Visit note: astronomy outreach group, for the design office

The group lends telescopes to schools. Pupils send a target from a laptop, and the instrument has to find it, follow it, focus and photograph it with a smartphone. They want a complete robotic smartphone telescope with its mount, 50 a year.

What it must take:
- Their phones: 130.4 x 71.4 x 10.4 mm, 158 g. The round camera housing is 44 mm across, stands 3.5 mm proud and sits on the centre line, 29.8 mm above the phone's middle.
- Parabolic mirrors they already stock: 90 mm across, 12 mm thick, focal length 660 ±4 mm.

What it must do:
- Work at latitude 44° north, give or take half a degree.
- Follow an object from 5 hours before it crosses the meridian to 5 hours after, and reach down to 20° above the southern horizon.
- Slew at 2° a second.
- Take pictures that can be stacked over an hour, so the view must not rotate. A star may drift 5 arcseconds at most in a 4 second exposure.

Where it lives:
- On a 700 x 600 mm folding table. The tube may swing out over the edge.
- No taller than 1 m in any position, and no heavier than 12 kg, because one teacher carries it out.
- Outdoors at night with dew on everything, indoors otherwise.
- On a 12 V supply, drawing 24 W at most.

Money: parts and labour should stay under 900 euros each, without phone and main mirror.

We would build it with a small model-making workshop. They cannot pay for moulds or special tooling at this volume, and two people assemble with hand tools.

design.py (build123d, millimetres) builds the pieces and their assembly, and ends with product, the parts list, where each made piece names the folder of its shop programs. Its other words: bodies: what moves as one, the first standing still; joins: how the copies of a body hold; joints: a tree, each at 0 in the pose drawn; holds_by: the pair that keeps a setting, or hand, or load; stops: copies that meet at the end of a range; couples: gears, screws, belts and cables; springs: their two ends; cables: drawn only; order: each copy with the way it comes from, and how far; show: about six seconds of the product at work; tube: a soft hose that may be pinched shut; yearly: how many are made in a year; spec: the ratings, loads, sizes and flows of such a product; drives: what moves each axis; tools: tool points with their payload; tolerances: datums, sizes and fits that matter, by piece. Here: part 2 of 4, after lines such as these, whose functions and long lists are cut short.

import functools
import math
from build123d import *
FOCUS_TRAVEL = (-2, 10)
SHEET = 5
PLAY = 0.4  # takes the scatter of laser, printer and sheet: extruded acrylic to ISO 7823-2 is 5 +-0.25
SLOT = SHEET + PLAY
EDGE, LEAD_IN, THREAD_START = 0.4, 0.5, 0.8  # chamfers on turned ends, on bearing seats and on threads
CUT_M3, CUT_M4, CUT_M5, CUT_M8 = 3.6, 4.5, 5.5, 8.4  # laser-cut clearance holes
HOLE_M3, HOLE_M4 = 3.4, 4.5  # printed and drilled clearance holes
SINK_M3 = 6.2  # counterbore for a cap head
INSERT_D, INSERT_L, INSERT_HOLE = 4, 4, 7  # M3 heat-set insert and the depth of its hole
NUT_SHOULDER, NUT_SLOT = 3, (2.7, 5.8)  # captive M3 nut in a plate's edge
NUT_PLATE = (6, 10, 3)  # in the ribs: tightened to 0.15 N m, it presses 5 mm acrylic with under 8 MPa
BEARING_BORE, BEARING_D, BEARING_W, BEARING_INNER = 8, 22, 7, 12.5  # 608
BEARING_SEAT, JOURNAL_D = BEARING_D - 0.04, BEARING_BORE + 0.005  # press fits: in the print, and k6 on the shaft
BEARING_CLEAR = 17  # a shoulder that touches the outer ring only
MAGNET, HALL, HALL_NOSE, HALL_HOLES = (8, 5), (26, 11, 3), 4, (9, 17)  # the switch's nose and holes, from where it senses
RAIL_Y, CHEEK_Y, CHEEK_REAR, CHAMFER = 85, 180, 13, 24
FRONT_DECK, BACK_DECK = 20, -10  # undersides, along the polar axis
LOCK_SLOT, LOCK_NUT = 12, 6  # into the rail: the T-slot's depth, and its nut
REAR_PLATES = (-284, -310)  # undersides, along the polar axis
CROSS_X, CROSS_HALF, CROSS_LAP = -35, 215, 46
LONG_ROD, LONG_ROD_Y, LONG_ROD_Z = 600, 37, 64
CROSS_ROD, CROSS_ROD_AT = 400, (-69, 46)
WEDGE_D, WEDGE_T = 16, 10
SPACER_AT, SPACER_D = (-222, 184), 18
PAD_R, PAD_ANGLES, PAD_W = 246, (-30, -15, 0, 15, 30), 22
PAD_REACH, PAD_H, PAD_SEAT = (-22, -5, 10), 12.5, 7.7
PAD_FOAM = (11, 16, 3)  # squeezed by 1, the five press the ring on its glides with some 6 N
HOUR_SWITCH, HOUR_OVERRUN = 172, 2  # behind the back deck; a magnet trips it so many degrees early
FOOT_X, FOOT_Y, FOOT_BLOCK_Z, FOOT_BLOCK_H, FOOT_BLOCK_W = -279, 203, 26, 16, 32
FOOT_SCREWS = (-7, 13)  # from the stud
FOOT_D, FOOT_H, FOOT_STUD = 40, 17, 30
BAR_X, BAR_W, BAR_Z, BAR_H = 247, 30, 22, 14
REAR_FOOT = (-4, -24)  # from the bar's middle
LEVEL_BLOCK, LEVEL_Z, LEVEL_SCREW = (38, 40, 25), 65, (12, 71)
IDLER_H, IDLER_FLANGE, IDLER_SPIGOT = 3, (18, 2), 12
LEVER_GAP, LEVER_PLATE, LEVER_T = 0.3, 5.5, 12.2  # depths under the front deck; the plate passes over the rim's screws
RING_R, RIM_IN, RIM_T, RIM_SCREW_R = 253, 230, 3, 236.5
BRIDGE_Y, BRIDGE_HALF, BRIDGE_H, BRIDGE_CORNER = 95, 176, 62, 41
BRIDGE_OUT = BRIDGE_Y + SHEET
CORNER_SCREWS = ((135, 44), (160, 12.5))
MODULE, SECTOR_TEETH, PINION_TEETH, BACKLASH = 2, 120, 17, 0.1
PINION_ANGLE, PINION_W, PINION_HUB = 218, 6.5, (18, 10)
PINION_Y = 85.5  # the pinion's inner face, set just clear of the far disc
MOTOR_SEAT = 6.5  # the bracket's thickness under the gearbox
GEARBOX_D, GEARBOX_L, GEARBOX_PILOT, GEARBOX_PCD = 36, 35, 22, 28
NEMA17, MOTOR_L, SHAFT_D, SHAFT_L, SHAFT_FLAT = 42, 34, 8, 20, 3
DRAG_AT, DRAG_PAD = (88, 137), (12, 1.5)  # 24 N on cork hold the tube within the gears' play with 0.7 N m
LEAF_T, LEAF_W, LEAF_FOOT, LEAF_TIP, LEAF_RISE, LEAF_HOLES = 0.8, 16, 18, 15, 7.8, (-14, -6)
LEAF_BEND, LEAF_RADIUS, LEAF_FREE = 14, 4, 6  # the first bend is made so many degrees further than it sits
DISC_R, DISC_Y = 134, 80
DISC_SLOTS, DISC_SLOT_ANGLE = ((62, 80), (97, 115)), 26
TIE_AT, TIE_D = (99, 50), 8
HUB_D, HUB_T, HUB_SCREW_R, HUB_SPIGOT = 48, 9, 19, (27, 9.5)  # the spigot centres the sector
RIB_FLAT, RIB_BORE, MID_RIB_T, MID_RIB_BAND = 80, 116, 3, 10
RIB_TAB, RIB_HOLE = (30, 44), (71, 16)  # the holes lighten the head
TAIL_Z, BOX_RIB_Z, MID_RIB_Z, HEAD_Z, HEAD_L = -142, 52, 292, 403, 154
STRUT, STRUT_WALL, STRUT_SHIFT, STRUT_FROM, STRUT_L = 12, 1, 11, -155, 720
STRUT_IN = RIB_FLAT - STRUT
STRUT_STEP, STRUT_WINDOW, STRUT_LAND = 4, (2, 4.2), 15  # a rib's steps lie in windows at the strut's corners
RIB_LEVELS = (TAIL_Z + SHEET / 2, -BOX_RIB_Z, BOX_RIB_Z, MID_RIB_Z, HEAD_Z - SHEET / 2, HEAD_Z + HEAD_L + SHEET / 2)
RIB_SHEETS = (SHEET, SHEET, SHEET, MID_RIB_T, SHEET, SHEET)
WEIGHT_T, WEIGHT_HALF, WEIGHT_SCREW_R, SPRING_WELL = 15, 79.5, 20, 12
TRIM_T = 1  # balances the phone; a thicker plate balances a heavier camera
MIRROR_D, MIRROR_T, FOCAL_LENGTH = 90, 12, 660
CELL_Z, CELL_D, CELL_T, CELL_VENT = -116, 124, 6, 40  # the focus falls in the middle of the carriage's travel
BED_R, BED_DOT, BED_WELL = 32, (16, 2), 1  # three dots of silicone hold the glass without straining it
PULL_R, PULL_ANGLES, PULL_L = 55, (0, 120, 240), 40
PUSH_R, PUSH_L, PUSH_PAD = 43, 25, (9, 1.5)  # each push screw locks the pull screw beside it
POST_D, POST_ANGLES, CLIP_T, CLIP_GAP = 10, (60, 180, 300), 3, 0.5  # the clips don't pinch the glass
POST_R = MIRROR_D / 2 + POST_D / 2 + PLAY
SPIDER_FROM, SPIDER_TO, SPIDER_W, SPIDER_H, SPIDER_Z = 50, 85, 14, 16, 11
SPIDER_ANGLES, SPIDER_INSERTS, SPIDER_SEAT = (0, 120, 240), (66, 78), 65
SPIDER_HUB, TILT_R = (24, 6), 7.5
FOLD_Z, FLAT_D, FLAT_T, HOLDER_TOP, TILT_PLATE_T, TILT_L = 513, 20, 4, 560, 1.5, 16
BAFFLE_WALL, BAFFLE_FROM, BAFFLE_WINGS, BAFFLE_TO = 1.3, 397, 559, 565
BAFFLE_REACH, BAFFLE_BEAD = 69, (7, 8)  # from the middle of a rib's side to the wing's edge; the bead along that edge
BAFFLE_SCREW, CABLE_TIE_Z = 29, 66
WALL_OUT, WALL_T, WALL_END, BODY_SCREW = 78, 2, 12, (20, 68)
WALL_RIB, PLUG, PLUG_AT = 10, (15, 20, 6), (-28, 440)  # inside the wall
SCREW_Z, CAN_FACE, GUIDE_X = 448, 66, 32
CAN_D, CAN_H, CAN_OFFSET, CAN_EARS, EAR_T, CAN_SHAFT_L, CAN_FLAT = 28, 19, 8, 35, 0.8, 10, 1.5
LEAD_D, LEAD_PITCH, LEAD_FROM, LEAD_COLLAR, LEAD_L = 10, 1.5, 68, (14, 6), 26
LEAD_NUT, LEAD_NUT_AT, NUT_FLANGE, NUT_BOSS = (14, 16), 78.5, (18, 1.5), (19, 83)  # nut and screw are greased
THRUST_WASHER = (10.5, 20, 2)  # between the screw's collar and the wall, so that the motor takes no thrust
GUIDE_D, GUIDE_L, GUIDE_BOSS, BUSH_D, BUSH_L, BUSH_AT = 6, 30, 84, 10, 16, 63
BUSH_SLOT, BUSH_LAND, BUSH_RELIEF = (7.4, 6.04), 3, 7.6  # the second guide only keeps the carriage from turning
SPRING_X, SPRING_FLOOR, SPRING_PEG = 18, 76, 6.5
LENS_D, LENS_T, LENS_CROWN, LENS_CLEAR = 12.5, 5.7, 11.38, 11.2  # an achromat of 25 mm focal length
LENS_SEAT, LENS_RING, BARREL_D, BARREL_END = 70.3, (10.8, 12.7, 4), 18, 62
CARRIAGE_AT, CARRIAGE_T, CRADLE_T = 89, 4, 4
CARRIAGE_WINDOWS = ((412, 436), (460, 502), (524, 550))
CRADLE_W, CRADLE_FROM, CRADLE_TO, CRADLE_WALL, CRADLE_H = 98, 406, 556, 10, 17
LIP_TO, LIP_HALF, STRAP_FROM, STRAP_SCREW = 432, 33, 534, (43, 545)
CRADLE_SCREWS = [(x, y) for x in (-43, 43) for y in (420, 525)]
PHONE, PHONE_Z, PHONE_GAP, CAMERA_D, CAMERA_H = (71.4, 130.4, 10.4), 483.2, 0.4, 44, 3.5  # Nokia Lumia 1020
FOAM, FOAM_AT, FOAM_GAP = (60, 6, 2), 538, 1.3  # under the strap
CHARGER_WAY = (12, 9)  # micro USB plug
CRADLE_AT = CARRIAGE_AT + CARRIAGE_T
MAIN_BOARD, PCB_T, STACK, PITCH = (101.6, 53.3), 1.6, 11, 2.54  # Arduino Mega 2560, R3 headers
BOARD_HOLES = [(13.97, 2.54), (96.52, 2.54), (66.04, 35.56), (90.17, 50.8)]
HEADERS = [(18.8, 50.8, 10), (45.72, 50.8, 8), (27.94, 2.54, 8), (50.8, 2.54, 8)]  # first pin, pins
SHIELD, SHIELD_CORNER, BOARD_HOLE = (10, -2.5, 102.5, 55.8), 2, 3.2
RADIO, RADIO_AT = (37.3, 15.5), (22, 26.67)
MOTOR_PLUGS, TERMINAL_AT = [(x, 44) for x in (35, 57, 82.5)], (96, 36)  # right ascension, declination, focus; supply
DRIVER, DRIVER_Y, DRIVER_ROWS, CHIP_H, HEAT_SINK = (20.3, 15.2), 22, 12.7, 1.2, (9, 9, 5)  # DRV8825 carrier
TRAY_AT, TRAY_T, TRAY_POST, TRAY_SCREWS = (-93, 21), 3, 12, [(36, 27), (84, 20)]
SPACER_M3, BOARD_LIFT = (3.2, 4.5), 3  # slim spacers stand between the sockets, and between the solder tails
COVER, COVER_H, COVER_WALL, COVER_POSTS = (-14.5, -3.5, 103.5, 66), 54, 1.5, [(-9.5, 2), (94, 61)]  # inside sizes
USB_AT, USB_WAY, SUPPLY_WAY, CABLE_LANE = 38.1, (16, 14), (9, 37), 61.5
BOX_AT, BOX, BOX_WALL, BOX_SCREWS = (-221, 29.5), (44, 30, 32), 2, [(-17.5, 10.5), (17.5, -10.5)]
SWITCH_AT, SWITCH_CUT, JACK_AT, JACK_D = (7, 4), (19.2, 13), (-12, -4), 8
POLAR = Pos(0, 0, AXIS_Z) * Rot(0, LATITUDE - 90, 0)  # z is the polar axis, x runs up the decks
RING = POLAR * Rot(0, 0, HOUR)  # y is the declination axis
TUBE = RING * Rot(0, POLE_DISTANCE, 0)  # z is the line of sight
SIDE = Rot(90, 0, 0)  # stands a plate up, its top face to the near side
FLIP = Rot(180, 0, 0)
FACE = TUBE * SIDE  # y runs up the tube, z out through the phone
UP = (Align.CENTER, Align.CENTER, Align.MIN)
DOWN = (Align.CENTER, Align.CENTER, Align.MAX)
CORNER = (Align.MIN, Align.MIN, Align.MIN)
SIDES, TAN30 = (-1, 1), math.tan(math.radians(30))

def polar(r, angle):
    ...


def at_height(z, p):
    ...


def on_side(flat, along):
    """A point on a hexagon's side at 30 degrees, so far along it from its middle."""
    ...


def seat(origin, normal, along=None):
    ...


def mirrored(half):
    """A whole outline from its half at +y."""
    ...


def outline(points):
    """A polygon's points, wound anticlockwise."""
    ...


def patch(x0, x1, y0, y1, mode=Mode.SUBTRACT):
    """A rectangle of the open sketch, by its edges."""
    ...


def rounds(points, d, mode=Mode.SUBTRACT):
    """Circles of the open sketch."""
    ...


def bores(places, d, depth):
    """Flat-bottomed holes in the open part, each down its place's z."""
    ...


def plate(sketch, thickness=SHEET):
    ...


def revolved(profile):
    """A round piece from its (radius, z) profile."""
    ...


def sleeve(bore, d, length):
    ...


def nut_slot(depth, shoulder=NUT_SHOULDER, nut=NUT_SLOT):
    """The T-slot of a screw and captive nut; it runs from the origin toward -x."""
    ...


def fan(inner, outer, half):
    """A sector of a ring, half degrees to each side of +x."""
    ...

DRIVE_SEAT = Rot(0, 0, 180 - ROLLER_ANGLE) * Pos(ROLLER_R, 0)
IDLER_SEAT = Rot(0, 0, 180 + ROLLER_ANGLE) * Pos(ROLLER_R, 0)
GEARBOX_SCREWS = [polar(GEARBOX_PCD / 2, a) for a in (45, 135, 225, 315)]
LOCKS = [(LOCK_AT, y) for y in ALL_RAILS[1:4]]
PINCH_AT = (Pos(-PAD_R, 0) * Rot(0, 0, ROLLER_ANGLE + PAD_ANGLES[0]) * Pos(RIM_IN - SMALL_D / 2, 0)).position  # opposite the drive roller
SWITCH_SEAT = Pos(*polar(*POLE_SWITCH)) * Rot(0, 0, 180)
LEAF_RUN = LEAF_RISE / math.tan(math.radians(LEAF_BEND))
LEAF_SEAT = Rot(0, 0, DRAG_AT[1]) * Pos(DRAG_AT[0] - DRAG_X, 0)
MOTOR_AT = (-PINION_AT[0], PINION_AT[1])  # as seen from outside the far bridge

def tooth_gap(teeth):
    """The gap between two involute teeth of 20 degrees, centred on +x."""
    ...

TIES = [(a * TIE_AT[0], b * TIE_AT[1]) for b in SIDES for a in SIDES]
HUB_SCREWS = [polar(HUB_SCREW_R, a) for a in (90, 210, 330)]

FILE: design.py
def make_drag_leaf():
    """Its foot lies on z = 0, and it rises from the origin toward +x."""
    back, end = LEAF_T * math.tan(math.radians(LEAF_BEND / 2)), LEAF_RUN + LEAF_TIP
    with BuildPart() as leaf:
        with BuildSketch(Plane.XZ) as section:
            Polygon((-LEAF_FOOT, 0), (0, 0), (LEAF_RUN, LEAF_RISE), (end, LEAF_RISE), (end, LEAF_RISE + LEAF_T), (LEAF_RUN - back, LEAF_RISE + LEAF_T),
                    (-back, LEAF_T), (-LEAF_FOOT, LEAF_T), align=None)
            first_inside, first_outside, second_outside, second_inside = section.vertices().sort_by(Axis.X)[2:6]
            fillet([first_inside, second_inside], LEAF_RADIUS)
            fillet([first_outside, second_outside], LEAF_RADIUS + LEAF_T)
        extrude(amount=LEAF_W / 2, both=True)
        bores([(x, 0, LEAF_T) for x in LEAF_HOLES], HOLE_M3, LEAF_T)
    return leaf.part


def make_drag_pad():
    with BuildPart() as pad:
        Cylinder(DRAG_PAD[0] / 2, DRAG_PAD[1], align=UP)
    return pad.part


PINION_SET_SCREW = PINION_W + 3.5


def make_pinion():
    with BuildPart() as pinion:
        with BuildSketch():
            Circle(MODULE * (PINION_TEETH / 2 + 1))
            with PolarLocations(0, PINION_TEETH, 180):
                add(tooth_gap(PINION_TEETH), mode=Mode.SUBTRACT)
        extrude(amount=PINION_W)
        Cylinder(PINION_HUB[0] / 2, PINION_W + PINION_HUB[1], align=UP)
        bores([FLIP], SHAFT_D, PINION_W + PINION_HUB[1])
        chamfer(pinion.faces().sort_by(Axis.Z)[-1].edges(), EDGE)
        bores([seat((PINION_HUB[0] / 2, 0, PINION_SET_SCREW), (1, 0, 0))], 4, PINION_HUB[0] / 2)
    return pinion.part


# ================================================================ tube
STRUT_SEATS = [Rot(0, 0, a) * Pos(STRUT_IN, s * STRUT_SHIFT) for a, s in ((30, -1), (150, 1), (210, -1), (330, 1))]
BAFFLE_SEATS = [Rot(0, 0, a) * Pos(RIB_FLAT, s * BAFFLE_SCREW) for a, s in ((30, -1), (150, 1))]
WEIGHT_SCREWS = [polar(WEIGHT_SCREW_R, a) for a in PULL_ANGLES]
PULLS = [polar(PULL_R, a) for a in PULL_ANGLES]
PUSHES = [polar(PUSH_R, a) for a in PULL_ANGLES]
POSTS = [polar(POST_R, a) for a in POST_ANGLES]
DISC_SCREWS = [(0, s * BOX_RIB_Z) for s in SIDES]
DISC_SEATS = [Pos(0, s * RIB_FLAT) * Rot(0, 0, s * 90) for s in SIDES]
BEDS = [polar(BED_R, a) for a in POST_ANGLES]
PLATE_SLOT = nut_slot(7.6, nut=(NUT_PLATE[2] + PLAY / 2, NUT_PLATE[1] + PLAY))


def make_disc():
    with BuildSketch() as disc:
        Circle(DISC_R)
        for inner, outer in DISC_SLOTS:
            with PolarLocations(0, 2, 90):
                add(fan(inner, outer, DISC_SLOT_ANGLE), mode=Mode.SUBTRACT)
        with GridLocations(sum(RIB_TAB), 2 * BOX_RIB_Z, 2, 2):
            Rectangle(RIB_TAB[1] - RIB_TAB[0] + PLAY, SLOT, mode=Mode.SUBTRACT)
        Circle((HUB_SPIGOT[0] + PLAY) / 2, mode=Mode.SUBTRACT)
        rounds(HUB_SCREWS + DISC_SCREWS, CUT_M3)
        rounds(TIES, CUT_M4)
    return plate(disc.sketch)


def make_bearing_hub():
    """The bearing drops through the spigot and is pressed home on the floor."""
    c, b, m, s, r = BEARING_CLEAR / 2, BEARING_SEAT / 2, (BEARING_D + PLAY) / 2, HUB_SPIGOT[0] / 2, HUB_D / 2
    floor, top = HUB_T - BEARING_W, HUB_T + HUB_SPIGOT[1]
    with BuildPart() as hub:
        add(revolved([(c, 0), (r, 0), (r, HUB_T), (s, HUB_T), (s, top - LEAD_IN), (s - LEAD_IN, top), (m + LEAD_IN, top), (m, top - LEAD_IN),
                      (m, HUB_T + 2 * LEAD_IN), (b, HUB_T), (b, floor), (c, floor)]))
        bores([(*p, HUB_T) for p in HUB_SCREWS], INSERT_D, INSERT_HOLE)
    return hub.part


TIE_THREAD, TIE_DRILL = 12, 15


def make_tie_bar():
    with BuildPart() as bar:
        Cylinder(TIE_D / 2, 2 * DISC_Y, align=UP)
        chamfer(bar.edges().filter_by(GeomType.CIRCLE), EDGE)
        ends = [FLIP, Pos(0, 0, 2 * DISC_Y)]
        bores(ends, 3.3, TIE_DRILL)
        bores(ends, 4, TIE_THREAD)
    return bar.part


def hexagon_sketch(inside=None):
    """A rib of the tube. For each strut it has a slot for a nut plate, and a notch whose steps carry the load along the tube."""
    web, side = STRUT / 2 - STRUT_WALL, (STRUT + PLAY) / 2
    notch = mirrored([(0, web), (STRUT_STEP, web), (STRUT_STEP, side), (STRUT - 1, side), (STRUT + 1, side + 2)])
    with BuildSketch() as rib:
        RegularPolygon(RIB_FLAT, 6, major_radius=False)
        if inside:
            add(inside, mode=Mode.SUBTRACT)
        with Locations(*STRUT_SEATS):
            Polygon(*outline(notch), align=None, mode=Mode.SUBTRACT)
            add(PLATE_SLOT, mode=Mode.SUBTRACT)
    return rib.sketch


def rib_bore():
    """The light's way through a box or head rib, with a land behind each strut's nut plate."""
    with BuildSketch() as bore:
        Circle(RIB_BORE / 2)
        rounds(STRUT_SEATS, 2 * STRUT_LAND)
    return bore.sketch


def make_nut_plate():
    """Tapped M3; z = 0 bears on the rib."""
    with BuildPart() as nut:
        Box(*NUT_PLATE, align=UP)
        bores([FLIP], 3, NUT_PLATE[2])
    return nut.part


def make_tail_plate():
    with BuildSketch() as tail:
        add(hexagon_sketch())
        rounds([*WEIGHT_SCREWS, *PULLS, *PUSHES], CUT_M4)
    return plate(tail.sketch)


def make_box_rib():
    with BuildSketch() as rib:
        add(hexagon_sketch(rib_bore()))
        with GridLocations(sum(RIB_TAB), 2 * RIB_FLAT, 2, 2):
            Rectangle(RIB_TAB[1] - RIB_TAB[0], 2 * (SHEET - PLAY))
        with Locations(*DISC_SEATS):
            add(PLATE_SLOT, mode=Mode.SUBTRACT)
    return plate(rib.sketch)


def make_mid_rib():
    with BuildSketch() as inside:
        RegularPolygon(RIB_FLAT - MID_RIB_BAND, 6, major_radius=False)
        with Locations(*STRUT_SEATS):
            RectangleRounded(26, 38, 6, mode=Mode.SUBTRACT)
    return plate(hexagon_sketch(inside.sketch), MID_RIB_T)


SPIDER_SCREWS = [polar(r, a) for a in SPIDER_ANGLES for r in SPIDER_INSERTS]
BODY_SCREWS = [(s * BODY_SCREW[0], -BODY_SCREW[1]) for s in SIDES]


def make_head_rib():
    with BuildSketch() as rib:
        add(hexagon_sketch(rib_bore()))
        rounds([*SPIDER_SCREWS, *BODY_SCREWS], CUT_M3)
        rounds([polar(RIB_HOLE[0], a + 60) for a in SPIDER_ANGLES], RIB_HOLE[1])
        with Locations(*BAFFLE_SEATS):
            add(nut_slot(7.6), mode=Mode.SUBTRACT)
    return plate(rib.sketch)


# Each window's play lies on its unloaded side: the struts hang on the box ribs, and the other ribs on the struts.
STRUT_WINDOWS = [(z - STRUT_FROM + (-PLAY if abs(z) == BOX_RIB_Z else PLAY) / 2, t + PLAY) for z, t in zip(RIB_LEVELS, RIB_SHEETS)]  # middle, length
WINDOW_CORNER = 1


def make_strut():
    """Aluminium channel, its back on y = 0."""
    with BuildPart() as strut:
        with BuildSketch():
            patch(-STRUT / 2, STRUT / 2, 0, STRUT, Mode.ADD)
            patch(STRUT_WALL - STRUT / 2, STRUT / 2 - STRUT_WALL, STRUT_WALL, STRUT)
        extrude(amount=STRUT_L)
        bores([seat((0, 0, z - STRUT_FROM), (0, -1, 0)) for z in RIB_LEVELS], HOLE_M3, STRUT_WALL)
        with BuildSketch(Plane.XZ):
            for z, length in STRUT_WINDOWS:
                with Locations((-STRUT / 2, z), (STRUT / 2, z)):
                    RectangleRounded(2 * STRUT_WINDOW[0], length, WINDOW_CORNER)
        extrude(amount=-STRUT_WINDOW[1], mode=Mode.SUBTRACT)
    return strut.part


def weight_sketch():
    with BuildSketch() as weight:
        RegularPolygon(WEIGHT_HALF, 6, major_radius=False)
        with Locations(*STRUT_SEATS):
            with Locations((4, 0)):
                RectangleRounded(24, 18, 4, mode=Mode.SUBTRACT)
        rounds(PULLS, SPRING_WELL)
    return weight.sketch


def make_balance_weight():
    with BuildPart() as weight:
        extrude(weight_sketch(), amount=WEIGHT_T)
        bores([(*p, WEIGHT_T) for p in WEIGHT_SCREWS + PUSHES], 4, WEIGHT_T)
    return weight.part


def make_trim_plate():
    with BuildSketch() as trim:
        add(weight_sketch())
        rounds(WEIGHT_SCREWS + PUSHES, CUT_M4)
    return plate(trim.sketch, TRIM_T)


MIRROR_SEAT = CELL_T - BED_WELL + BED_DOT[1]
POST_H, CELL_BOSS = MIRROR_SEAT + MIRROR_T + CLIP_GAP, (13, 3)


def make_mirror_cell():
    with BuildPart() as cell:
        add(sleeve(CELL_VENT, CELL_D, CELL_T))
        with Locations(*POSTS):
            Cylinder(POST_D / 2, POST_H, align=UP)
        with Locations(*PULLS):
            Cylinder(CELL_BOSS[0] / 2, CELL_T + CELL_BOSS[1], align=UP)
        bores([(*p, POST_H) for p in POSTS], INSERT_D, INSERT_HOLE + 1)
        bores([(*p, CELL_T) for p in BEDS], BED_DOT[0], BED_WELL)
        bores([(*p, CELL_T) for p in PULLS], HOLE_M4, CELL_T)
        with BuildSketch(Plane.XY.offset(CELL_T)):
            with PolarLocations(PULL_R, 3, PULL_ANGLES[0]):
                RegularPolygon(3.65, 6, major_radius=False, rotation=30)
        extrude(amount=CELL_T, mode=Mode.SUBTRACT)
        bores([Pos(*p) * FLIP for p in PUSHES], PUSH_PAD[0] + PLAY, PUSH_PAD[1])
    return cell.part


def make_mirror_clip():
    with BuildPart() as clip:
        with BuildSketch():
            with Locations((-1.5, 0)):
                RectangleRounded(POST_D + 3, POST_D, 2)
            Circle(HOLE_M3 / 2, mode=Mode.SUBTRACT)
        extrude(amount=CLIP_T)
    return clip.part


def make_push_pad():
    with BuildPart() as pad:
        Cylinder(PUSH_PAD[0] / 2, PUSH_PAD[1], align=UP)
    return pad.part


CELL_SPRING = dict(wire=1, outer=8, active_coils=8, free_length=28, fitted_length=CELL_Z - TAIL_Z - SHEET)
FOCUS_SPRING = dict(wire=0.5, outer=8.5, active_coils=9, free_length=37, fitted_length=CARRIAGE_AT - SPRING_FLOOR)  # the pair: 6.2 N in, 3.3 N out


def coil(wire, outer, fitted_length, **_):
    return sleeve(outer - 2 * wire, outer, fitted_length)


def make_cell_spring():
    return coil(**CELL_SPRING)


def make_focus_spring():
    return coil(**FOCUS_SPRING)


def make_spider_block():
    with BuildPart() as block:
        with Locations((SPIDER_FROM, -SPIDER_W / 2)):
            Box(SPIDER_TO - SPIDER_FROM, SPIDER_W, SPIDER_H, align=CORNER)
        chamfer(block.edges().filter_by(Axis.Z), 0.6)
        mouth = seat((SPIDER_TO, 0, SPIDER_Z), (1, 0, 0))
        bores([mouth], HOLE_M3, SPIDER_TO)
        bores([mouth], SINK_M3, SPIDER_TO - SPIDER_SEAT)
        bores([Pos(r, 0) * FLIP for r in SPIDER_INSERTS], INSERT_D, 6)
    return block.part


TILTS = [polar(TILT_R, a + 60) for a in SPIDER_ANGLES]
VANE_THREAD = 8.2


def make_spider_hub():
    d, t = SPIDER_HUB
    with BuildPart() as hub:
        add(sleeve(HOLE_M3, d, t))
        bores([(*p, t) for p in TILTS], 3, t)
        vanes = [Rot(0, 0, a) * seat((d / 2, 0, t / 2), (1, 0, 0)) for a in SPIDER_ANGLES]
        bores(vanes, 2.5, d / 2)
        bores(vanes, 3, VANE_THREAD)
    return hub.part


def make_tilt_plate():
    return sleeve(HOLE_M3, FLAT_D, TILT_PLATE_T)


FOLD = Plane((0, 0, 0), x_dir=(1, 0, 0), z_dir=(0, 1, 1))  # the flat's face, which turns the light toward the phone


def make_secondary_holder():
    """The origin is the middle of the flat's face."""
    top = HOLDER_TOP - FOLD_Z
    with BuildPart() as holder:
        with Locations((0, 0, top)):
            Cylinder(FLAT_D / 2, top + 2, align=DOWN)
        split(bisect_by=FOLD.offset(FLAT_T), keep=Keep.TOP)
        bores([(0, 0, top)], INSERT_D, INSERT_HOLE + 5)  # room to set the flat's height
    return holder.part


def make_light_baffle():
    """Lies on the head ribs' three far sides, behind the flat as the phone sees it; the slanted two run on as wings."""
    out, (depth, width) = RIB_FLAT + BAFFLE_WALL, BAFFLE_BEAD
    half = [on_side(out, out * TAN30), on_side(out, -BAFFLE_REACH), on_side(out - depth, -BAFFLE_REACH), on_side(out - depth, width - BAFFLE_REACH),
            on_side(RIB_FLAT, 2 * width - BAFFLE_REACH), on_side(RIB_FLAT, RIB_FLAT * TAN30)]
    with BuildPart() as baffle:
        with BuildSketch():
            Polygon(*outline([*half, *[(-x, y) for x, y in reversed(half)]]), align=None)
        extrude(amount=BAFFLE_TO - BAFFLE_FROM)
        with Locations((0, on_side(RIB_FLAT, -BAFFLE_SCREW - 8)[1], BAFFLE_WINGS - BAFFLE_FROM)):
            Box(3 * RIB_FLAT, RIB_FLAT, BAFFLE_TO, align=(Align.CENTER, Align.MAX, Align.MIN), mode=Mode.SUBTRACT)
        bores([side * seat((BAFFLE_WALL, 0, z - BAFFLE_FROM), (1, 0, 0)) for side in BAFFLE_SEATS for z in RIB_LEVELS[4:]], HOLE_M3, BAFFLE_WALL)
    return baffle.part


# ================================================================ focuser: x across the head, y up the tube, z out through the phone
GUIDES = [(s * GUIDE_X, SCREW_Z) for s in SIDES]
SPRINGS = [(s * SPRING_X, SCREW_Z) for s in SIDES]
EARS = [(s * CAN_EARS / 2, SCREW_Z - CAN_OFFSET) for s in SIDES]
BODY_INSERTS = [seat((s * BODY_SCREW[0], y, BODY_SCREW[1]), (0, way, 0)) for y, way in ((HEAD_Z, -1), (HEAD_Z + HEAD_L, 1)) for s in SIDES]
THRUST_AT = LEAD_FROM + LEAD_COLLAR[1]


def make_focuser_body():
    """The head's near wall and its two slanted sides, between the head ribs."""
    inner = WALL_OUT - WALL_T
    half = [on_side(WALL_OUT, WALL_OUT * TAN30), on_side(WALL_OUT, WALL_END), on_side(inner, WALL_END), on_side(inner, inner * TAN30)]
    with BuildPart() as body:
        with BuildSketch(Plane.XZ.offset(-HEAD_Z)):
            Polygon(*outline([*half, *[(-x, z) for x, z in reversed(half)]]), align=None)
        extrude(amount=-HEAD_L)
        with Locations((0, HEAD_Z + HEAD_L / 2, inner)), GridLocations(2 * BODY_SCREW[0], HEAD_L - 10, 2, 2):
            Box(10, 10, inner - BODY_SCREW[1] + 5, align=DOWN)
        with Locations((0, HEAD_Z + HEAD_L / 2, inner)), GridLocations(2 * GUIDE_X, 0, 2, 1):
            Box(WALL_T, HEAD_L, WALL_RIB, align=DOWN)  # ribs that keep the guides square
        for places, d, end in ((EARS, 8, CAN_FACE), (GUIDES, BUSH_D + 5, BUSH_AT), ([(0, FOLD_Z)], BARREL_D + 5, BARREL_END + 4),
                               ([(0, SCREW_Z)], THRUST_WASHER[1] + 4, THRUST_AT), (SPRINGS, FOCUS_SPRING["outer"] + 5, THRUST_AT)):
            with BuildSketch(Plane.XY.offset(end)):
                rounds(places, d, Mode.ADD)
            extrude(amount=inner - end)
        bores([(0, SCREW_Z, WALL_OUT)], LEAD_NUT[0] + 2, WALL_T)
        bores([(*p, WALL_OUT) for p in SPRINGS], FOCUS_SPRING["outer"] + 2 * PLAY, WALL_OUT - SPRING_FLOOR)
        bores([Pos(0, SCREW_Z, THRUST_AT) * FLIP], THRUST_WASHER[1] + PLAY, THRUST_WASHER[2])
        bores([(0, FOLD_Z, WALL_OUT)], BARREL_D + 2 * PLAY, WALL_OUT - BUSH_AT)
        bores([(*p, WALL_OUT) for p in GUIDES], BUSH_D + PLAY, WALL_OUT - BUSH_AT)  # the bushes' glue sets on the guide screws, in line with them
        bores([*BODY_INSERTS, *[Pos(*p, CAN_FACE) * FLIP for p in EARS]], INSERT_D, INSERT_HOLE)
    return body.part


LEAD_SET_SCREW, LEAD_RELIEF, LEAD_BORE = 3.5, (7.8, 3), (5, 9)


def make_focus_screw():
    """An M10 x 1.5 screw on a collar that takes the motor's shaft; its set screw is tightened once the springs hold the collar on its washer."""
    c, r, n, b = LEAD_COLLAR[0] / 2, LEAD_D / 2, LEAD_RELIEF[0] / 2, LEAD_BORE[0] / 2
    neck = LEAD_COLLAR[1] + LEAD_RELIEF[1]
    with BuildPart() as screw:
        add(revolved([(b, 0), (c, 0), (c, LEAD_COLLAR[1]), (n, LEAD_COLLAR[1]), (n, neck), (r, neck), (r, LEAD_L - THREAD_START),
                      (r - THREAD_START, LEAD_L), (0, LEAD_L), (0, LEAD_BORE[1]), (b, LEAD_BORE[1])]))
        bores([seat((0, c, LEAD_SET_SCREW), (0, 1, 0))], 3, c)
    return screw.part


def make_focus_nut():
    """The springs press the carriage on its flange."""
    b, r, f, top = LEAD_D / 2, LEAD_NUT[0] / 2, NUT_FLANGE[0] / 2, LEAD_NUT[1]
    return revolved([(b, 0), (r - EDGE, 0), (r, EDGE), (r, top - NUT_FLANGE[1]), (f, top - NUT_FLANGE[1]), (f, top), (b, top)])


def make_slotted_bush():
    """Its slot points at the round bush, along x."""
    with BuildPart() as bush:
        Cylinder(BUSH_D / 2, BUSH_L, align=UP)
        chamfer(bush.edges().sort_by(Axis.Z)[-1], EDGE)
        bores([FLIP], BUSH_RELIEF, BUSH_L - BUSH_LAND)
        with BuildSketch():
            SlotOverall(*BUSH_SLOT)
        extrude(amount=BUSH_L, mode=Mode.SUBTRACT)
    return bush.part


def cradle_outline():
    with BuildSketch() as frame:
        with Locations((0, (CRADLE_FROM + CRADLE_TO) / 2)):
            RectangleRounded(CRADLE_W, CRADLE_TO - CRADLE_FROM, 2)
    return frame.sketch


def make_focus_carriage():
    """Carries the eyepiece lens, the nut and the two guide screws behind the cradle."""
    stop = WALL_OUT - FOCUS_TRAVEL[0]
    with BuildPart() as carriage:
        with BuildSketch(Plane.XY.offset(CARRIAGE_AT)):
            add(cradle_outline())
            rounds(CRADLE_SCREWS, HOLE_M3)
            for low, high in CARRIAGE_WINDOWS:
                with Locations((0, (low + high) / 2)):
                    RectangleRounded(CRADLE_W - 24, high - low, 4, mode=Mode.SUBTRACT)
        extrude(amount=CARRIAGE_T)
        for places, d, end in (([(0, SCREW_Z)], *NUT_BOSS), (GUIDES, 11, GUIDE_BOSS), ([(0, FOLD_Z)], BARREL_D, BARREL_END),
                               ([(s * (CRADLE_W / 2 - 8), SCREW_Z + 22) for s in SIDES], 6, stop), (SPRINGS, SPRING_PEG, stop)):
            with BuildSketch(Plane.XY.offset(end)):
                rounds(places, d, Mode.ADD)
            extrude(amount=CARRIAGE_AT - end)
        bores([(0, SCREW_Z, CRADLE_AT)], LEAD_NUT[0] + PLAY, CRADLE_AT)  # the nut's glue sets on the screw, in line with it
        bores([(*p, CRADLE_AT) for p in GUIDES], 6, CRADLE_AT)
        bores([(0, FOLD_Z, CRADLE_AT)], LENS_CLEAR, CRADLE_AT)
        bores([Pos(0, FOLD_Z, BARREL_END) * FLIP], LENS_D + PLAY, LENS_SEAT - BARREL_END)
    return carriage.part


def make_lens_ring():
    return sleeve(*LENS_RING)


POCKET_HALF = PHONE[0] / 2 + PHONE_GAP
POCKET_FROM, POCKET_TO = (PHONE_Z + s * (PHONE[1] / 2 + PHONE_GAP) for s in SIDES)
STRAP_SCREWS = [(s * STRAP_SCREW[0], STRAP_SCREW[1]) for s in SIDES]

FOAM_TOP = CRADLE_T + PHONE[2] + FOAM_GAP


def make_phone_cradle():
    """z = 0 is its back. The phone slides down into it, under the lips at its foot."""
    lip = CRADLE_H - 1.5
    section = [(POCKET_HALF, CRADLE_T), (POCKET_HALF, lip - POCKET_HALF + LIP_HALF), (LIP_HALF, lip), (LIP_HALF, CRADLE_H)]
    with BuildPart() as cradle:
        extrude(cradle_outline(), amount=CRADLE_H)
        with Locations((-CRADLE_W / 2, LIP_TO, CRADLE_WALL)):
            Box(CRADLE_W, CRADLE_TO, CRADLE_H, align=CORNER, mode=Mode.SUBTRACT)
        with BuildSketch(Plane.XZ.offset(-POCKET_FROM)):
            Polygon(*section, *[(-x, z) for x, z in reversed(section)], align=None)
        extrude(amount=-CRADLE_TO, mode=Mode.SUBTRACT)
        with BuildSketch():
            patch(-CAMERA_D / 2 - 1, CAMERA_D / 2 + 1, FOLD_Z, CRADLE_TO, Mode.ADD)  # the camera housing slides down it
            rounds([(0, FOLD_Z)], CAMERA_D + 2, Mode.ADD)
            with Locations((0, SCREW_Z + 4)):
                RectangleRounded(CAMERA_D + 12, 64, 6)
        extrude(amount=CRADLE_T, mode=Mode.SUBTRACT)
        with Locations((0, CRADLE_FROM, CRADLE_T + PHONE[2] / 2)):
            Box(CHARGER_WAY[0], 2 * (POCKET_FROM - CRADLE_FROM), CHARGER_WAY[1], mode=Mode.SUBTRACT)
        bores([*[Pos(*p) * FLIP for p in CRADLE_SCREWS], *[Pos(*p, CRADLE_WALL) for p in STRAP_SCREWS]], INSERT_D, INSERT_HOLE)
    return cradle.part


def make_phone_strap():
    """Closes the cradle over the phone's top; z as in the cradle."""
    with BuildPart() as strap:
        with BuildSketch(Plane.XY.offset(CRADLE_WALL)):
            add(cradle_outline())
            patch(-CRADLE_W, CRADLE_W, 0, STRAP_FROM)
        extrude(amount=CRADLE_H - CRADLE_WALL)
        with Locations((-POCKET_HALF, 0, 0)):
            Box(2 * POCKET_HALF, POCKET_TO, CRADLE_T + PHONE[2] + PLAY, align=CORNER, mode=Mode.SUBTRACT)
        with Locations((0, FOAM_AT, FOAM_TOP)):
            Box(FOAM[0] + 1, FOAM[1] + PLAY, FOAM[2], align=DOWN, mode=Mode.SUBTRACT)
        with Locations(*[(*p, CRADLE_H) for p in STRAP_SCREWS]):
            CounterSinkHole(HOLE_M3 / 2, 3.4, counter_sink_angle=90)
    return strap.part


def make_phone_pad():
    """Presses the phone flat into the cradle."""
    with BuildPart() as pad:
        Box(*FOAM, align=UP)
    return pad.part


# ================================================================ controller
def make_controller_tray():
    length, width = MAIN_BOARD
    with BuildPart() as tray:
        with BuildSketch():
            with Locations((length / 2, width / 2)):
                RectangleRounded(length + 2, width + 4, 4)
            with Locations((length / 2, width / 2 - 6)):
                RectangleRounded(18, 28, 4, mode=Mode.SUBTRACT)
            for post, way in zip(COVER_POSTS, (0, 270)):
                with Locations(Pos(*post) * Rot(0, 0, way) * Pos(8, 0)):
                    SlotCenterToCenter(16, 9)
        extrude(amount=TRAY_T)
        for places, height in ((BOARD_HOLES, TRAY_POST), (TRAY_SCREWS, INSERT_HOLE), (COVER_POSTS, COVER_H)):
            with Locations(*places):
                Cylinder(4, height, align=UP)
        bores([(*p, TRAY_POST) for p in BOARD_HOLES + TRAY_SCREWS], INSERT_D, TRAY_POST)
        bores([(*p, COVER_H) for p in COVER_POSTS], INSERT_D, INSERT_HOLE + 1)
    return tray.part


def make_controller_cover():
    """Keeps dew and feet off the boards. It is open toward the cheek, over whose edge the cables leave, and drains and breathes below."""
    x0, y0, x1, y1 = COVER
    with BuildPart() as cover:
        for wall, mode in ((COVER_WALL, Mode.ADD), (0, Mode.SUBTRACT)):
            with BuildSketch():
                with Locations(((x0 + x1) / 2, (y0 + y1) / 2)):
                    RectangleRounded(x1 - x0 + 2 * wall, y1 - y0 + 2 * wall, 1 + wall)
            extrude(amount=COVER_H + wall, mode=mode)
        with Locations(((x0 + x1) / 2, y0, COVER_H / 2)), GridLocations(8, 0, 10, 1):
            Box(3, 3 * COVER_WALL, COVER_H - 20, mode=Mode.SUBTRACT)
        with BuildSketch(Plane.YZ.offset(x0)):  # for a USB type B plug; its gable prints without support
            half, height = USB_WAY[0] / 2, USB_WAY[1]
            with Locations((USB_AT, TRAY_POST + BOARD_LIFT)):
                Polygon((0, -half), (half, 0), (half, height), (-half, height), (-half, 0), align=None)
        extrude(amount=-COVER_WALL, mode=Mode.SUBTRACT)
        with Locations((x1, TERMINAL_AT[1])):
            Box(3 * COVER_WALL, *SUPPLY_WAY, align=UP, mode=Mode.SUBTRACT)
        with Locations((x0, CABLE_LANE)):
            Box(3 * COVER_WALL, 6, 14, align=UP, mode=Mode.SUBTRACT)  # for the ascension motor's cable
        bores([(*p, COVER_H + COVER_WALL) for p in COVER_POSTS], HOLE_M3, COVER_WALL)
    return cover.part


def make_driver_board():
    x0, y0, x1, y1 = SHIELD
    with BuildSketch() as board:
        with Locations(((x0 + x1) / 2, (y0 + y1) / 2)):
            RectangleRounded(x1 - x0, y1 - y0, SHIELD_CORNER)
        rounds(BOARD_HOLES, BOARD_HOLE)
    return plate(board.sketch, PCB_T)


BOX_CABLE = (8, 7)  # the notch that the supply wires leave by


def make_switch_box():
    """Open toward the cheek, with the switch and the supply socket in its top."""
    length, width, height = BOX
    with BuildPart() as box:
        with BuildSketch():
            RectangleRounded(length, width, 3)
        extrude(amount=height)
        with BuildSketch():
            RectangleRounded(length - 2 * BOX_WALL, width - 2 * BOX_WALL, 1)
            rounds(BOX_SCREWS, 8)
        extrude(amount=height - BOX_WALL, mode=Mode.SUBTRACT)
        with Locations((*SWITCH_AT, height)):
            Box(*SWITCH_CUT, BOX_WALL, align=DOWN, mode=Mode.SUBTRACT)  # rocker switch 21 x 15
        bores([(*JACK_AT, height)], JACK_D + PLAY, BOX_WALL)  # 5.5 x 2.1 socket
        with Locations((0, width / 2, 0)):
            Box(BOX_CABLE[0], 3 * BOX_WALL, BOX_CABLE[1], align=UP, mode=Mode.SUBTRACT)
        bores([Pos(*p) * FLIP for p in BOX_SCREWS], INSERT_D, INSERT_HOLE)
    return box.part


# ================================================================ bought parts
KEY = {3: 2.5, 4: 3, 5: 4, 8: 6}


def socket(key, top, depth):
    with BuildSketch() as hexagon:
        RegularPolygon(key / 2, 6, major_radius=False)
    extrude(Pos(0, 0, top) * hexagon.sketch, amount=-depth, mode=Mode.SUBTRACT)


@functools.cache
def make_cap_screw(d, length):  # ISO 4762
    with BuildPart() as screw:
        Cylinder({3: 5.5, 4: 7, 8: 13}[d] / 2, d, align=UP)
        Cylinder(d / 2, length, align=DOWN)
        socket(KEY[d], d, 0.55 * d)
    return screw.part


@functools.cache
def make_button_screw(d, length):  # ISO 7380
    r, h = 0.95 * d, 0.55 * d
    with BuildPart() as screw:
        with BuildSketch(Plane.XZ):
            with BuildLine():
                Polyline((0.4 * r, h), (0, h), (0, -length), (d / 2, -length), (d / 2, 0), (r, 0), (r, 0.15 * h))
                RadiusArc((0.4 * r, h), (r, 0.15 * h), 1.2 * r)
            make_face()
        revolve(axis=Axis.Z)
        socket({3: 2, 4: 2.5}[d], h, 0.6 * h)
    return screw.part


@functools.cache
def make_countersunk_screw(d, length):  # ISO 10642
    with BuildPart() as screw:
        add(revolved([(0, 0), (0, -length), (d / 2, -length), (d / 2, -0.62 * d), (1.12 * d, 0)]))
        socket(2, 0, 1.3)
    return screw.part


@functools.cache
def make_set_screw(d, length):  # ISO 4026
    with BuildPart() as screw:
        add(revolved([(0, 0), (0, -length), (0.38 * d, -length), (d / 2, 0.12 * d - length), (d / 2, 0)]))
        socket(d / 2, 0, min(0.39 * length, 0.63 * d))
    return screw.part


@functools.cache
def make_nut(d, height=None):  # ISO 4032, or ISO 4035 with its height
    flats, usual = {3: (5.5, 2.4), 4: (7, 3.2), 5: (8, 4.7), 6: (10, 5.2), 8: (13, 6.8)}[d]
    with BuildSketch() as hexagon:
        RegularPolygon(flats / 2, 6, major_radius=False)
        Circle(d / 2, mode=Mode.SUBTRACT)
    return plate(hexagon.sketch, height or usual)


@functools.cache
def make_wing_nut():  # DIN 315 M5
    with BuildPart() as nut:
        Cone(5, 4, 6.5, align=UP)
        with BuildSketch(Plane.XZ) as wings:
            for s in SIDES:
                Polygon(*outline([(s * 3.5, 2.3), (s * 4.6, 2.3), (s * 12.5, 9.5), (s * 12.5, 11.5), (s * 8.5, 13), (s * 3.5, 6.5)]), align=None)
            fillet(wings.vertices().filter_by(lambda v: v.Y > 9), 1.2)
        extrude(amount=1, both=True)
        bores([(0, 0, 13)], 5, 13)
    return nut.part


@functools.cache
def make_insert(d=3, length=INSERT_L):
    with BuildPart() as insert:
        Cylinder((d + 1) / 2, length, align=DOWN)
        bores([(0, 0, 0)], d, length)
    return insert.part


def make_rod(length):
    with BuildPart() as rod:
        Cylinder(2.5, length, align=DOWN)
    return rod.part


@functools.cache
def make_inner_ring(d=BEARING_INNER, width=BEARING_W):
    return sleeve(BEARING_BORE, d, width)


@functools.cache
def make_outer_ring(d=BEARING_D, inner=BEARING_INNER, width=BEARING_W):
    a, b, c = inner / 2 + 0.05, 0.41 * d, d / 2
    return revolved([(a, 0.3), (b, 0.3), (b, 0), (c, 0), (c, width), (b, width), (b, width - 0.3), (a, width - 0.3)])


def make_magnet():
    with BuildPart() as magnet:
        Cylinder(MAGNET[0] / 2, MAGNET[1], align=UP)
        chamfer(magnet.edges().filter_by(GeomType.CIRCLE), 0.15)
    return magnet.part


def make_hall_switch():
    """Senses over the origin; its lead leaves toward +x."""
    with BuildPart() as switch:
        with BuildSketch():
            with Locations((HALL[0] / 2 - HALL_NOSE, 0)):
                RectangleRounded(*HALL[:2], 1.5)
            rounds([(x, 0) for x in HALL_HOLES], BOARD_HOLE)
        extrude(amount=HALL[2])
    return switch.part


def make_silicone_dot():
    with BuildPart() as dot:
        Cylinder(BED_DOT[0] / 2, BED_DOT[1], align=UP)
    return dot.part


FOOT_BALL = 7.5  # the ball's centre above the floor


def make_foot_stud():
    with BuildPart() as stud:
        with BuildSketch(Plane.XY.offset(FOOT_H)):
            RegularPolygon(5, 6, major_radius=False)
        extrude(amount=-4)
        with Locations((0, 0, FOOT_BALL)):
            Sphere(4.5)
            Cylinder(2.6, FOOT_H - FOOT_BALL, align=UP)
        with Locations((0, 0, FOOT_H)):
            Cylinder(3, FOOT_STUD, align=UP)
    return stud.part


def make_foot_base():
    with BuildPart() as base:
        add(revolved([(0, 0), (FOOT_D / 2, 0), (FOOT_D / 2, 3), (8, 9), (6.5, 9.7), (0, 9.7)]))
        fillet(base.edges().filter_by(GeomType.CIRCLE).group_by(SortBy.RADIUS)[-1].sort_by(Axis.Z)[-1], 1.3)
        with Locations((0, 0, FOOT_BALL)):
            Sphere(4.52, mode=Mode.SUBTRACT)
    return base.part


def make_level_case():
    return revolved([(0, 0), (13.5, 0), (13.5, 2), (10, 2), (10, 9), (8.5, 9), (8.5, 4), (0, 4)])


def make_level_vial():
    return revolved([(0, 4), (8.5, 4), (8.5, 9), (7.5, 9.6), (0, 9.6)])


def make_geared_stepper():
    """NEMA 17 with a 36 mm planetary gearbox, whose face is z = 0."""
    with BuildPart() as motor:
        with Locations((0, 0, -GEARBOX_L)):
            Box(NEMA17, NEMA17, MOTOR_L, align=DOWN)
        chamfer(motor.edges().filter_by(Axis.Z), 4)
        Cylinder(GEARBOX_D / 2, GEARBOX_L, align=DOWN)
        Cylinder(GEARBOX_PILOT / 2, 2, align=UP)
        with Locations((0, -NEMA17 / 2, 5 - GEARBOX_L - MOTOR_L)):
            Box(16, 12, 8)  # six-way socket
        bores([(0, 0, 2)], SHAFT_D + 0.1, 14)
        bores([(*p, 0) for p in GEARBOX_SCREWS], 3, 7)
    return motor.part


def make_gearbox_shaft():
    with BuildPart() as shaft:
        with Locations((0, 0, SHAFT_L)):
            Cylinder(SHAFT_D / 2, SHAFT_L + 12, align=DOWN)
        with Locations((SHAFT_FLAT, -SHAFT_D / 2, 5)):
            Box(SHAFT_D, SHAFT_D, SHAFT_L, align=CORNER, mode=Mode.SUBTRACT)
    return shaft.part


def make_can_stepper():
    """28BYJ-48: the ears' front face is z = 0."""
    with BuildPart() as motor:
        with Locations((0, -CAN_OFFSET)):
            Cylinder(CAN_D / 2, CAN_H, align=DOWN)
        with BuildSketch():
            with Locations((0, -CAN_OFFSET)):
                SlotOverall(42, 7)
        extrude(amount=-EAR_T)
        with Locations((0, -CAN_OFFSET - 12, -1.5)):
            Box(14.6, 10, CAN_H - 2.5, align=DOWN)  # the leads' cover
        Cylinder(4.5, 1.5, align=UP)
        bores([(s * CAN_EARS / 2, -CAN_OFFSET, 0) for s in SIDES], 4.2, 1)
        bores([(0, 0, 1.5)], 5.1, 7)
    return motor.part


def make_can_shaft():
    with BuildPart() as shaft:
        with Locations((0, 0, CAN_SHAFT_L)):
            Cylinder(2.5, CAN_SHAFT_L + 5.5, align=DOWN)
        with Locations((0, 0, CAN_SHAFT_L)), GridLocations(0, 2 * CAN_FLAT + 3, 1, 2):
            Box(6, 3, 6, align=DOWN, mode=Mode.SUBTRACT)
    return shaft.part


def make_guide_screw():  # ISO 7379, the shoulder at z = 0
    with BuildPart() as screw:
        add(revolved([(0, -9.5), (2.5, -9.5), (2.5, 0), (GUIDE_D / 2 - 0.01, 0), (GUIDE_D / 2 - 0.01, GUIDE_L), (5, GUIDE_L), (5, GUIDE_L + 4.5), (0, GUIDE_L + 4.5)]))
        socket(3, GUIDE_L + 4.5, 2.5)
    return screw.part


def make_primary_mirror():
    sag = (MIRROR_D / 2) ** 2 / (4 * FOCAL_LENGTH)
    with BuildPart() as glass:
        with BuildSketch(Plane.XZ):
            with BuildLine():
                Polyline((0, MIRROR_T - sag), (0, 0), (MIRROR_D / 2, 0), (MIRROR_D / 2, MIRROR_T))
                TangentArc((0, MIRROR_T - sag), (MIRROR_D / 2, MIRROR_T), tangent=(1, 0))
            make_face()
        revolve(axis=Axis.Z)
    return glass.part


def make_secondary_mirror():
    with BuildPart() as glass:
        Cylinder(FLAT_D / 2, 3 * FLAT_D)
        split(bisect_by=FOLD, keep=Keep.TOP)
        split(bisect_by=FOLD.offset(FLAT_T), keep=Keep.BOTTOM)
    return glass.part


def crown_height(d):
    """The lens's thickness at this diameter."""
    return LENS_T - LENS_CROWN + math.sqrt(LENS_CROWN ** 2 - d ** 2 / 4)


def make_lens():
    """An achromatic doublet: the flint, on z = 0, faces the focus and the crown faces the phone."""
    edge = (LENS_D / 2, crown_height(LENS_D))
    with BuildPart() as glass:
        with BuildSketch(Plane.XZ):
            with BuildLine():
                Polyline((0, LENS_T), (0, 0), (LENS_D / 2, 0), edge)
                TangentArc((0, LENS_T), edge, tangent=(1, 0))
            make_face()
        revolve(axis=Axis.Z)
    return glass.part


SCREEN = (64, 125, 0.8)


def make_phone():
    """z = 0 is its back."""
    with BuildPart() as phone:
        Box(*PHONE, align=UP)
        fillet(phone.edges().filter_by(Axis.Y), 3.5)
        with Locations((0, FOLD_Z - PHONE_Z)):
            Cylinder(CAMERA_D / 2, CAMERA_H, align=DOWN)
        with Locations((0, 0, PHONE[2])):
            Box(*SCREEN, align=DOWN, mode=Mode.SUBTRACT)
    return phone.part


def make_phone_screen():
    with BuildPart() as screen:
        with Locations((0, 0, PHONE[2])):
            Box(*SCREEN, align=DOWN)
    return screen.part


SOCKET_H = STACK - PITCH


def make_main_board():
    """Arduino Mega 2560; z = 0 is the board's underside."""
    with BuildPart() as board:
        Box(*MAIN_BOARD, PCB_T, align=CORNER)
        bores([(*p, PCB_T) for p in BOARD_HOLES], BOARD_HOLE, PCB_T)
        for x, y, size in ((1.7, USB_AT, (16, 12, 10.9)), (4.8, 7.6, (13.2, 9, 10.9)), (54, 27, (14, 14, 1.2))):  # USB socket, supply socket, processor
            with Locations((x, y, PCB_T)):
                Box(*size, align=UP)
        for x, y, pins in [*HEADERS, (68.58, 50.8, 8), (73.66, 2.54, 8)]:
            with Locations((x + (pins - 1) * PITCH / 2, y, PCB_T)):
                Box(pins * PITCH, PITCH, SOCKET_H, align=UP)
            with Locations((x + (pins - 1) * PITCH / 2, y, PCB_T + 1)):
                Box(pins * PITCH - 1, 1, SOCKET_H, align=UP, mode=Mode.SUBTRACT)
        with Locations((95.25, 29.21, PCB_T)):
            Box(2 * PITCH, 18 * PITCH, SOCKET_H, align=UP)
    return board.part


def make_pin_header(pins):
    """Under the driver board, z = 0 on it; the first pin is at the origin."""
    with BuildPart() as header:
        with Locations(((pins - 1) * PITCH / 2, 0)):
            Box(pins * PITCH, PITCH, PITCH, align=DOWN)
        with Locations(*[(k * PITCH, 0, -PITCH) for k in range(pins)]):
            Box(0.64, 0.64, 6, align=DOWN)
    return header.part


def make_radio_module():
    """Stands on its six-pin strip, z = 0 on the driver board, and reaches out toward -x."""
    with BuildPart() as radio:
        Box(PITCH, 6 * PITCH, PITCH, align=UP)
        with Locations((2 - RADIO[0] / 2, 0, PITCH)):
            Box(*RADIO, PCB_T, align=UP)
        with Locations((14 - RADIO[0] + 4, 0, PITCH + PCB_T)):
            Box(20, 13, 2.4, align=UP)
    return radio.part


def make_stepper_driver():
    """A DRV8825 carrier in its two socket strips, z = 0 on the driver board."""
    with BuildPart() as driver:
        with GridLocations(0, DRIVER_ROWS, 1, 2):
            Box(DRIVER[0], PITCH, STACK, align=UP)
        with Locations((0, 0, STACK)):
            Box(*DRIVER, PCB_T, align=UP)
        with Locations((0, 0, STACK + PCB_T)):
            Box(9.7, 6.4, CHIP_H, align=UP)
            with Locations((7.7, -2.5)):
                Cylinder(1.6, CHIP_H, align=UP)  # sets the current
    return driver.part


def make_heat_sink():
    with BuildPart() as sink:
        Box(*HEAT_SINK, align=UP)
        with Locations((0, 0, 1.2)), GridLocations(2, 0, 4, 1):
            Box(1.1, *HEAT_SINK[1:], align=UP, mode=Mode.SUBTRACT)
    return sink.part


def make_cable_clip():
    """Self-adhesive, for three cables one over the other along x."""
    with BuildPart() as clip:
        Box(12, 12, 1, align=UP)
        with BuildSketch(Plane.YZ):
            with Locations((0, 7)):
                RectangleRounded(7, 14, 2.5)
                RectangleRounded(4.8, 12, 1.5, mode=Mode.SUBTRACT)
        extrude(amount=2, both=True)
    return clip.part


def make_cable_tie():
    """Drawn shut round a strut, whose back is x = 0."""
    with BuildSketch() as tie:
        with Locations((STRUT / 2, 0)):
            RectangleRounded(STRUT + 2, STRUT + 2, 1)
            Rectangle(STRUT, STRUT, mode=Mode.SUBTRACT)
        patch(-4.6, -1, -2.5, 2.5, Mode.ADD)
    return plate(tie.sketch, 2.5)


def make_focus_plug():
    with BuildPart() as plug:
        Box(*PLUG, align=UP)
        with Locations((0, 0, PLUG[2])):
            Box(PLUG[0], 0.6, 1, align=DOWN, mode=Mode.SUBTRACT)  # where its halves part
    return plug.part


def make_rocker_switch():
    with BuildPart() as switch:
        Box(19, 12.7, 11, align=DOWN)
        Box(21, 15, 2, align=UP)
        with BuildSketch(Plane.XZ):
            Polygon((-8.3, 2), (8.3, 2), (8.3, 5), (-8.3, 3), align=None)
        extrude(amount=5, both=True)
        with Locations((-3.5, 0, -11), (3.5, 0, -11)):
            Box(0.8, 4.8, 6.1, align=DOWN)
    return switch.part


def make_supply_socket():
    return revolved([(0, -13), (3.25, -13), (3.25, -8), (JACK_D / 2, -8), (JACK_D / 2, 0), (5, 0), (5, 2), (2.8, 2), (2.8, -7), (1, -7), (1, 0), (0, 0)])


# ================================================================ where the copies lie
def lift(z):
    return Pos(0, 0, z)


def on(frame, points, z=0):
    """Places on the frame's plane z."""
    return [frame * Pos(x, y, z) for x, y in points]


def under(frame, points, z=0):
    """The same, facing down."""
    return [p * FLIP for p in on(frame, points, z)]


def each(frames, places):
    return [frame * place for frame in frames for place in places]


def upright(y):
    """A rail or cheek whose middle lies at y."""
    return Pos(0, y + SHEET / 2) * SIDE


def on_cross_rod(y, way):
    """A nut against the rail at y."""
    return seat((CROSS_ROD_AT[0], y + way * SHEET / 2, CROSS_ROD_AT[1]), (0, way, 0), (1, 0, 0)) * Rot(0, 0, 125)


def in_nut_slot():
    return seat((-NUT_SHOULDER, 0, 0), (-1, 0, 0), (0, 0, 1))


HERE, TURN = Location(), Rot(0, 0, 180)
SCREW_HEAD = lift(SHEET)  # from an insert to the head of its screw, through one plate
FRONT_WEDGE_X = at_height(LONG_ROD_Z, FRONT_DECK + SHEET)[0] - WEDGE_T
REAR_WEDGE_X = at_height(LONG_ROD_Z, REAR_PLATES[1])[0] + WEDGE_T
WEDGES = [seat((x, s * LONG_ROD_Y, LONG_ROD_Z), (way, 0, 0), (0, -1, 0)) for x, way in ((FRONT_WEDGE_X, -1), (REAR_WEDGE_X, 1)) for s in SIDES]
NEAR_SPACER = (SPACER_AT[0], -SPACER_AT[1])
PADS = [POLAR * Rot(0, 0, 180 + a) * Pos(PAD_R, 0, FRONT_DECK) * FLIP for a in PAD_ANGLES]
PINCH, KEEPER = PADS[0], PADS[-1]
PINCH_ROLLER = PINCH * Pos(PINCH_AT) * lift(LEVER_PLATE)
HOUR_HALL = POLAR * Rot(0, 0, HOUR_SWITCH) * Pos(RIM_SCREW_R, 0, BACK_DECK) * FLIP
FOOT_SEATS = [*[Pos(FOOT_X, s * FOOT_Y, FOOT_BLOCK_Z) for s in SIDES], Pos(BAR_X + REAR_FOOT[0], REAR_FOOT[1], BAR_Z)]
FEET = [Pos(p.position.X, p.position.Y) for p in FOOT_SEATS]
FOOT_INSERTS = [seat((FOOT_X + x, s * (CHEEK_Y + SHEET / 2), FOOT_BLOCK_Z + FOOT_BLOCK_H / 2), (0, -s, 0)) for s in SIDES for x in FOOT_SCREWS]
LEVEL = Pos(CROSS_X, 0, LEVEL_Z)
IDLER = POLAR * IDLER_SEAT * lift(BACK_DECK + SHEET)
IDLER_BEARING = IDLER * lift(IDLER_H)
DRIVE = POLAR * DRIVE_SEAT * lift(BACK_DECK - SHEET)
ROLLER = DRIVE * lift(SHEET / 2)
PIVOT = POLAR * lift(REAR_PLATES[1] + SHEET)
TRAY, SWITCH_BOX = (seat((x, CHEEK_Y + SHEET / 2, z), (0, 1, 0), (-1, 0, 0)) for x, z in (TRAY_AT, BOX_AT))
MAIN = TRAY * lift(TRAY_POST + BOARD_LIFT)
STACKED = MAIN * lift(PCB_T + STACK)
DRIVERS = on(STACKED, [(x, DRIVER_Y) for x, _ in MOTOR_PLUGS], PCB_T)
BOX_TOP = SWITCH_BOX * lift(BOX[2])
CLAMP = RING * Plane.YZ.location
NEAR_FAR = [SIDE, TURN * SIDE]  # z points outward along the declination axis
BRIDGES, DISCS = each([RING], NEAR_FAR), each([TUBE], NEAR_FAR)
OUTER_FACES = each(BRIDGES, [lift(BRIDGE_OUT)])
RIGHT_BLOCKS = OUTER_FACES + each(OUTER_FACES, [TURN])
LEFT_BLOCKS = each(OUTER_FACES, [TURN]) + OUTER_FACES
CORNER_INSERTS = each(RIGHT_BLOCKS[:2], under(HERE, CORNER_SCREWS)) + each(LEFT_BLOCKS[:2], on(FLIP, CORNER_SCREWS))
REAR_SCREWS = each(RIGHT_BLOCKS[2:], on(HERE, CORNER_SCREWS)) + each(LEFT_BLOCKS[2:], under(FLIP, CORNER_SCREWS))
HALLS = [HOUR_HALL, OUTER_FACES[1] * SWITCH_SEAT]
HOUR_SCREWS, POLE_SCREWS = (each([hall], [Pos(x, 0) for x in HALL_HOLES]) for hall in HALLS)
LEAF = BRIDGES[1] * lift(BRIDGE_Y) * LEAF_SEAT * FLIP
LEAF_SCREWS = [LEAF * Pos(x, 0) for x in LEAF_HOLES]
TRUNNIONS = [RING * turn * Pos(0, BRIDGE_OUT, SHEET / 2) for turn in (TURN, HERE)]
PINION = BRIDGES[1] * Pos(*MOTOR_AT, PINION_Y) * Rot(0, 0, 180 - PINION_ANGLE)
GEARBOX = BRIDGES[1] * Pos(*MOTOR_AT, BRIDGE_OUT + MOTOR_SEAT) * Rot(0, 0, 90) * FLIP
STRUTS = each([TUBE], STRUT_SEATS)
RIB_SEATS = each(STRUTS, [lift(z) for z in RIB_LEVELS])
BAFFLE_SLOTS = each([TUBE * lift(z) for z in RIB_LEVELS[4:]], BAFFLE_SEATS)
TAIL, CELL, SPIDER = TUBE * lift(TAIL_Z), TUBE * lift(CELL_Z), TUBE * lift(HEAD_Z + HEAD_L + SHEET)
SPIDER_ARMS = [SPIDER * Rot(0, 0, a) for a in SPIDER_ANGLES]
HUB = SPIDER * lift(SPIDER_Z - SPIDER_HUB[1] / 2)
CAN, CRADLE = FACE * Pos(0, SCREW_Z, CAN_FACE), FACE * lift(CRADLE_AT)
LEAD = FACE * Pos(0, SCREW_Z, LEAD_FROM) * TURN
LENS = FACE * Pos(0, FOLD_Z, LENS_SEAT - crown_height(LENS_CLEAR))
OUTWARD = seat((0, 0, 0), (1, 0, 0))  # a screw that goes in toward -x

AT = {  # each screw, nut and insert goes in down its own z
    # base
    "Cross rod nut": [on_cross_rod(0, s) for s in SIDES] + [on_cross_rod(s * CHEEK_Y, 1) for s in SIDES],
    "Cross rod wing nut": [on_cross_rod(s * RAIL_Y, s * way) for way in SIDES for s in SIDES] + [on_cross_rod(s * CHEEK_Y, -1) for s in SIDES],
    "Long rod": [seat((-LONG_ROD / 2, s * LONG_ROD_Y, LONG_ROD_Z), (-1, 0, 0)) for s in SIDES],
    "Wedge washer": WEDGES,
    "Long rod wing nut": each(WEDGES[:2], [Rot(0, 0, 60)]),
    "Long rod nut": WEDGES[2:],
    "Deck spacer": on(POLAR, [NEAR_SPACER], BACK_DECK + SHEET),
    "Deck screw": on(POLAR, [NEAR_SPACER], FRONT_DECK + SHEET),
    "Deck nut": under(POLAR, [NEAR_SPACER], BACK_DECK),
    "Post screw": on(POLAR, [SPACER_AT], FRONT_DECK + SHEET) + under(POLAR, [SPACER_AT], BACK_DECK),
    "Deck lock screw": on(POLAR, LOCKS, BACK_DECK + SHEET),
    "Deck lock nut": each(under(POLAR, LOCKS, BACK_DECK - LOCK_NUT), [Rot(0, 0, 90)]),
    "Guide pad": PADS[1:-1],
    "Pad screw": each(PADS[:-1], [lift(PAD_SEAT)]),
    "Pad nut": each(PADS[:-1], [FLIP * lift(SHEET)]),
    "Pad facing": each(PADS, [Pos(PAD_REACH[1] + 0.5 + PAD_FOAM[0] / 2, 0, PAD_H)]),
    "Keeper insert": [KEEPER * FLIP],
    "Keeper screw": [KEEPER * FLIP * SCREW_HEAD],
    "Pinch screw": [PINCH * Pos(PINCH_AT) * lift(LEVER_GAP) * FLIP],
    "Limit switch": HALLS,
    "Switch screw": each(HOUR_SCREWS, [FLIP * SCREW_HEAD]) + each(POLE_SCREWS, [lift(HALL[2])]),
    "Switch nut": each(HOUR_SCREWS, [lift(HALL[2]) * Rot(0, 0, 30)]) + each(POLE_SCREWS, [FLIP * lift(SHEET) * Rot(0, 0, 30)]),
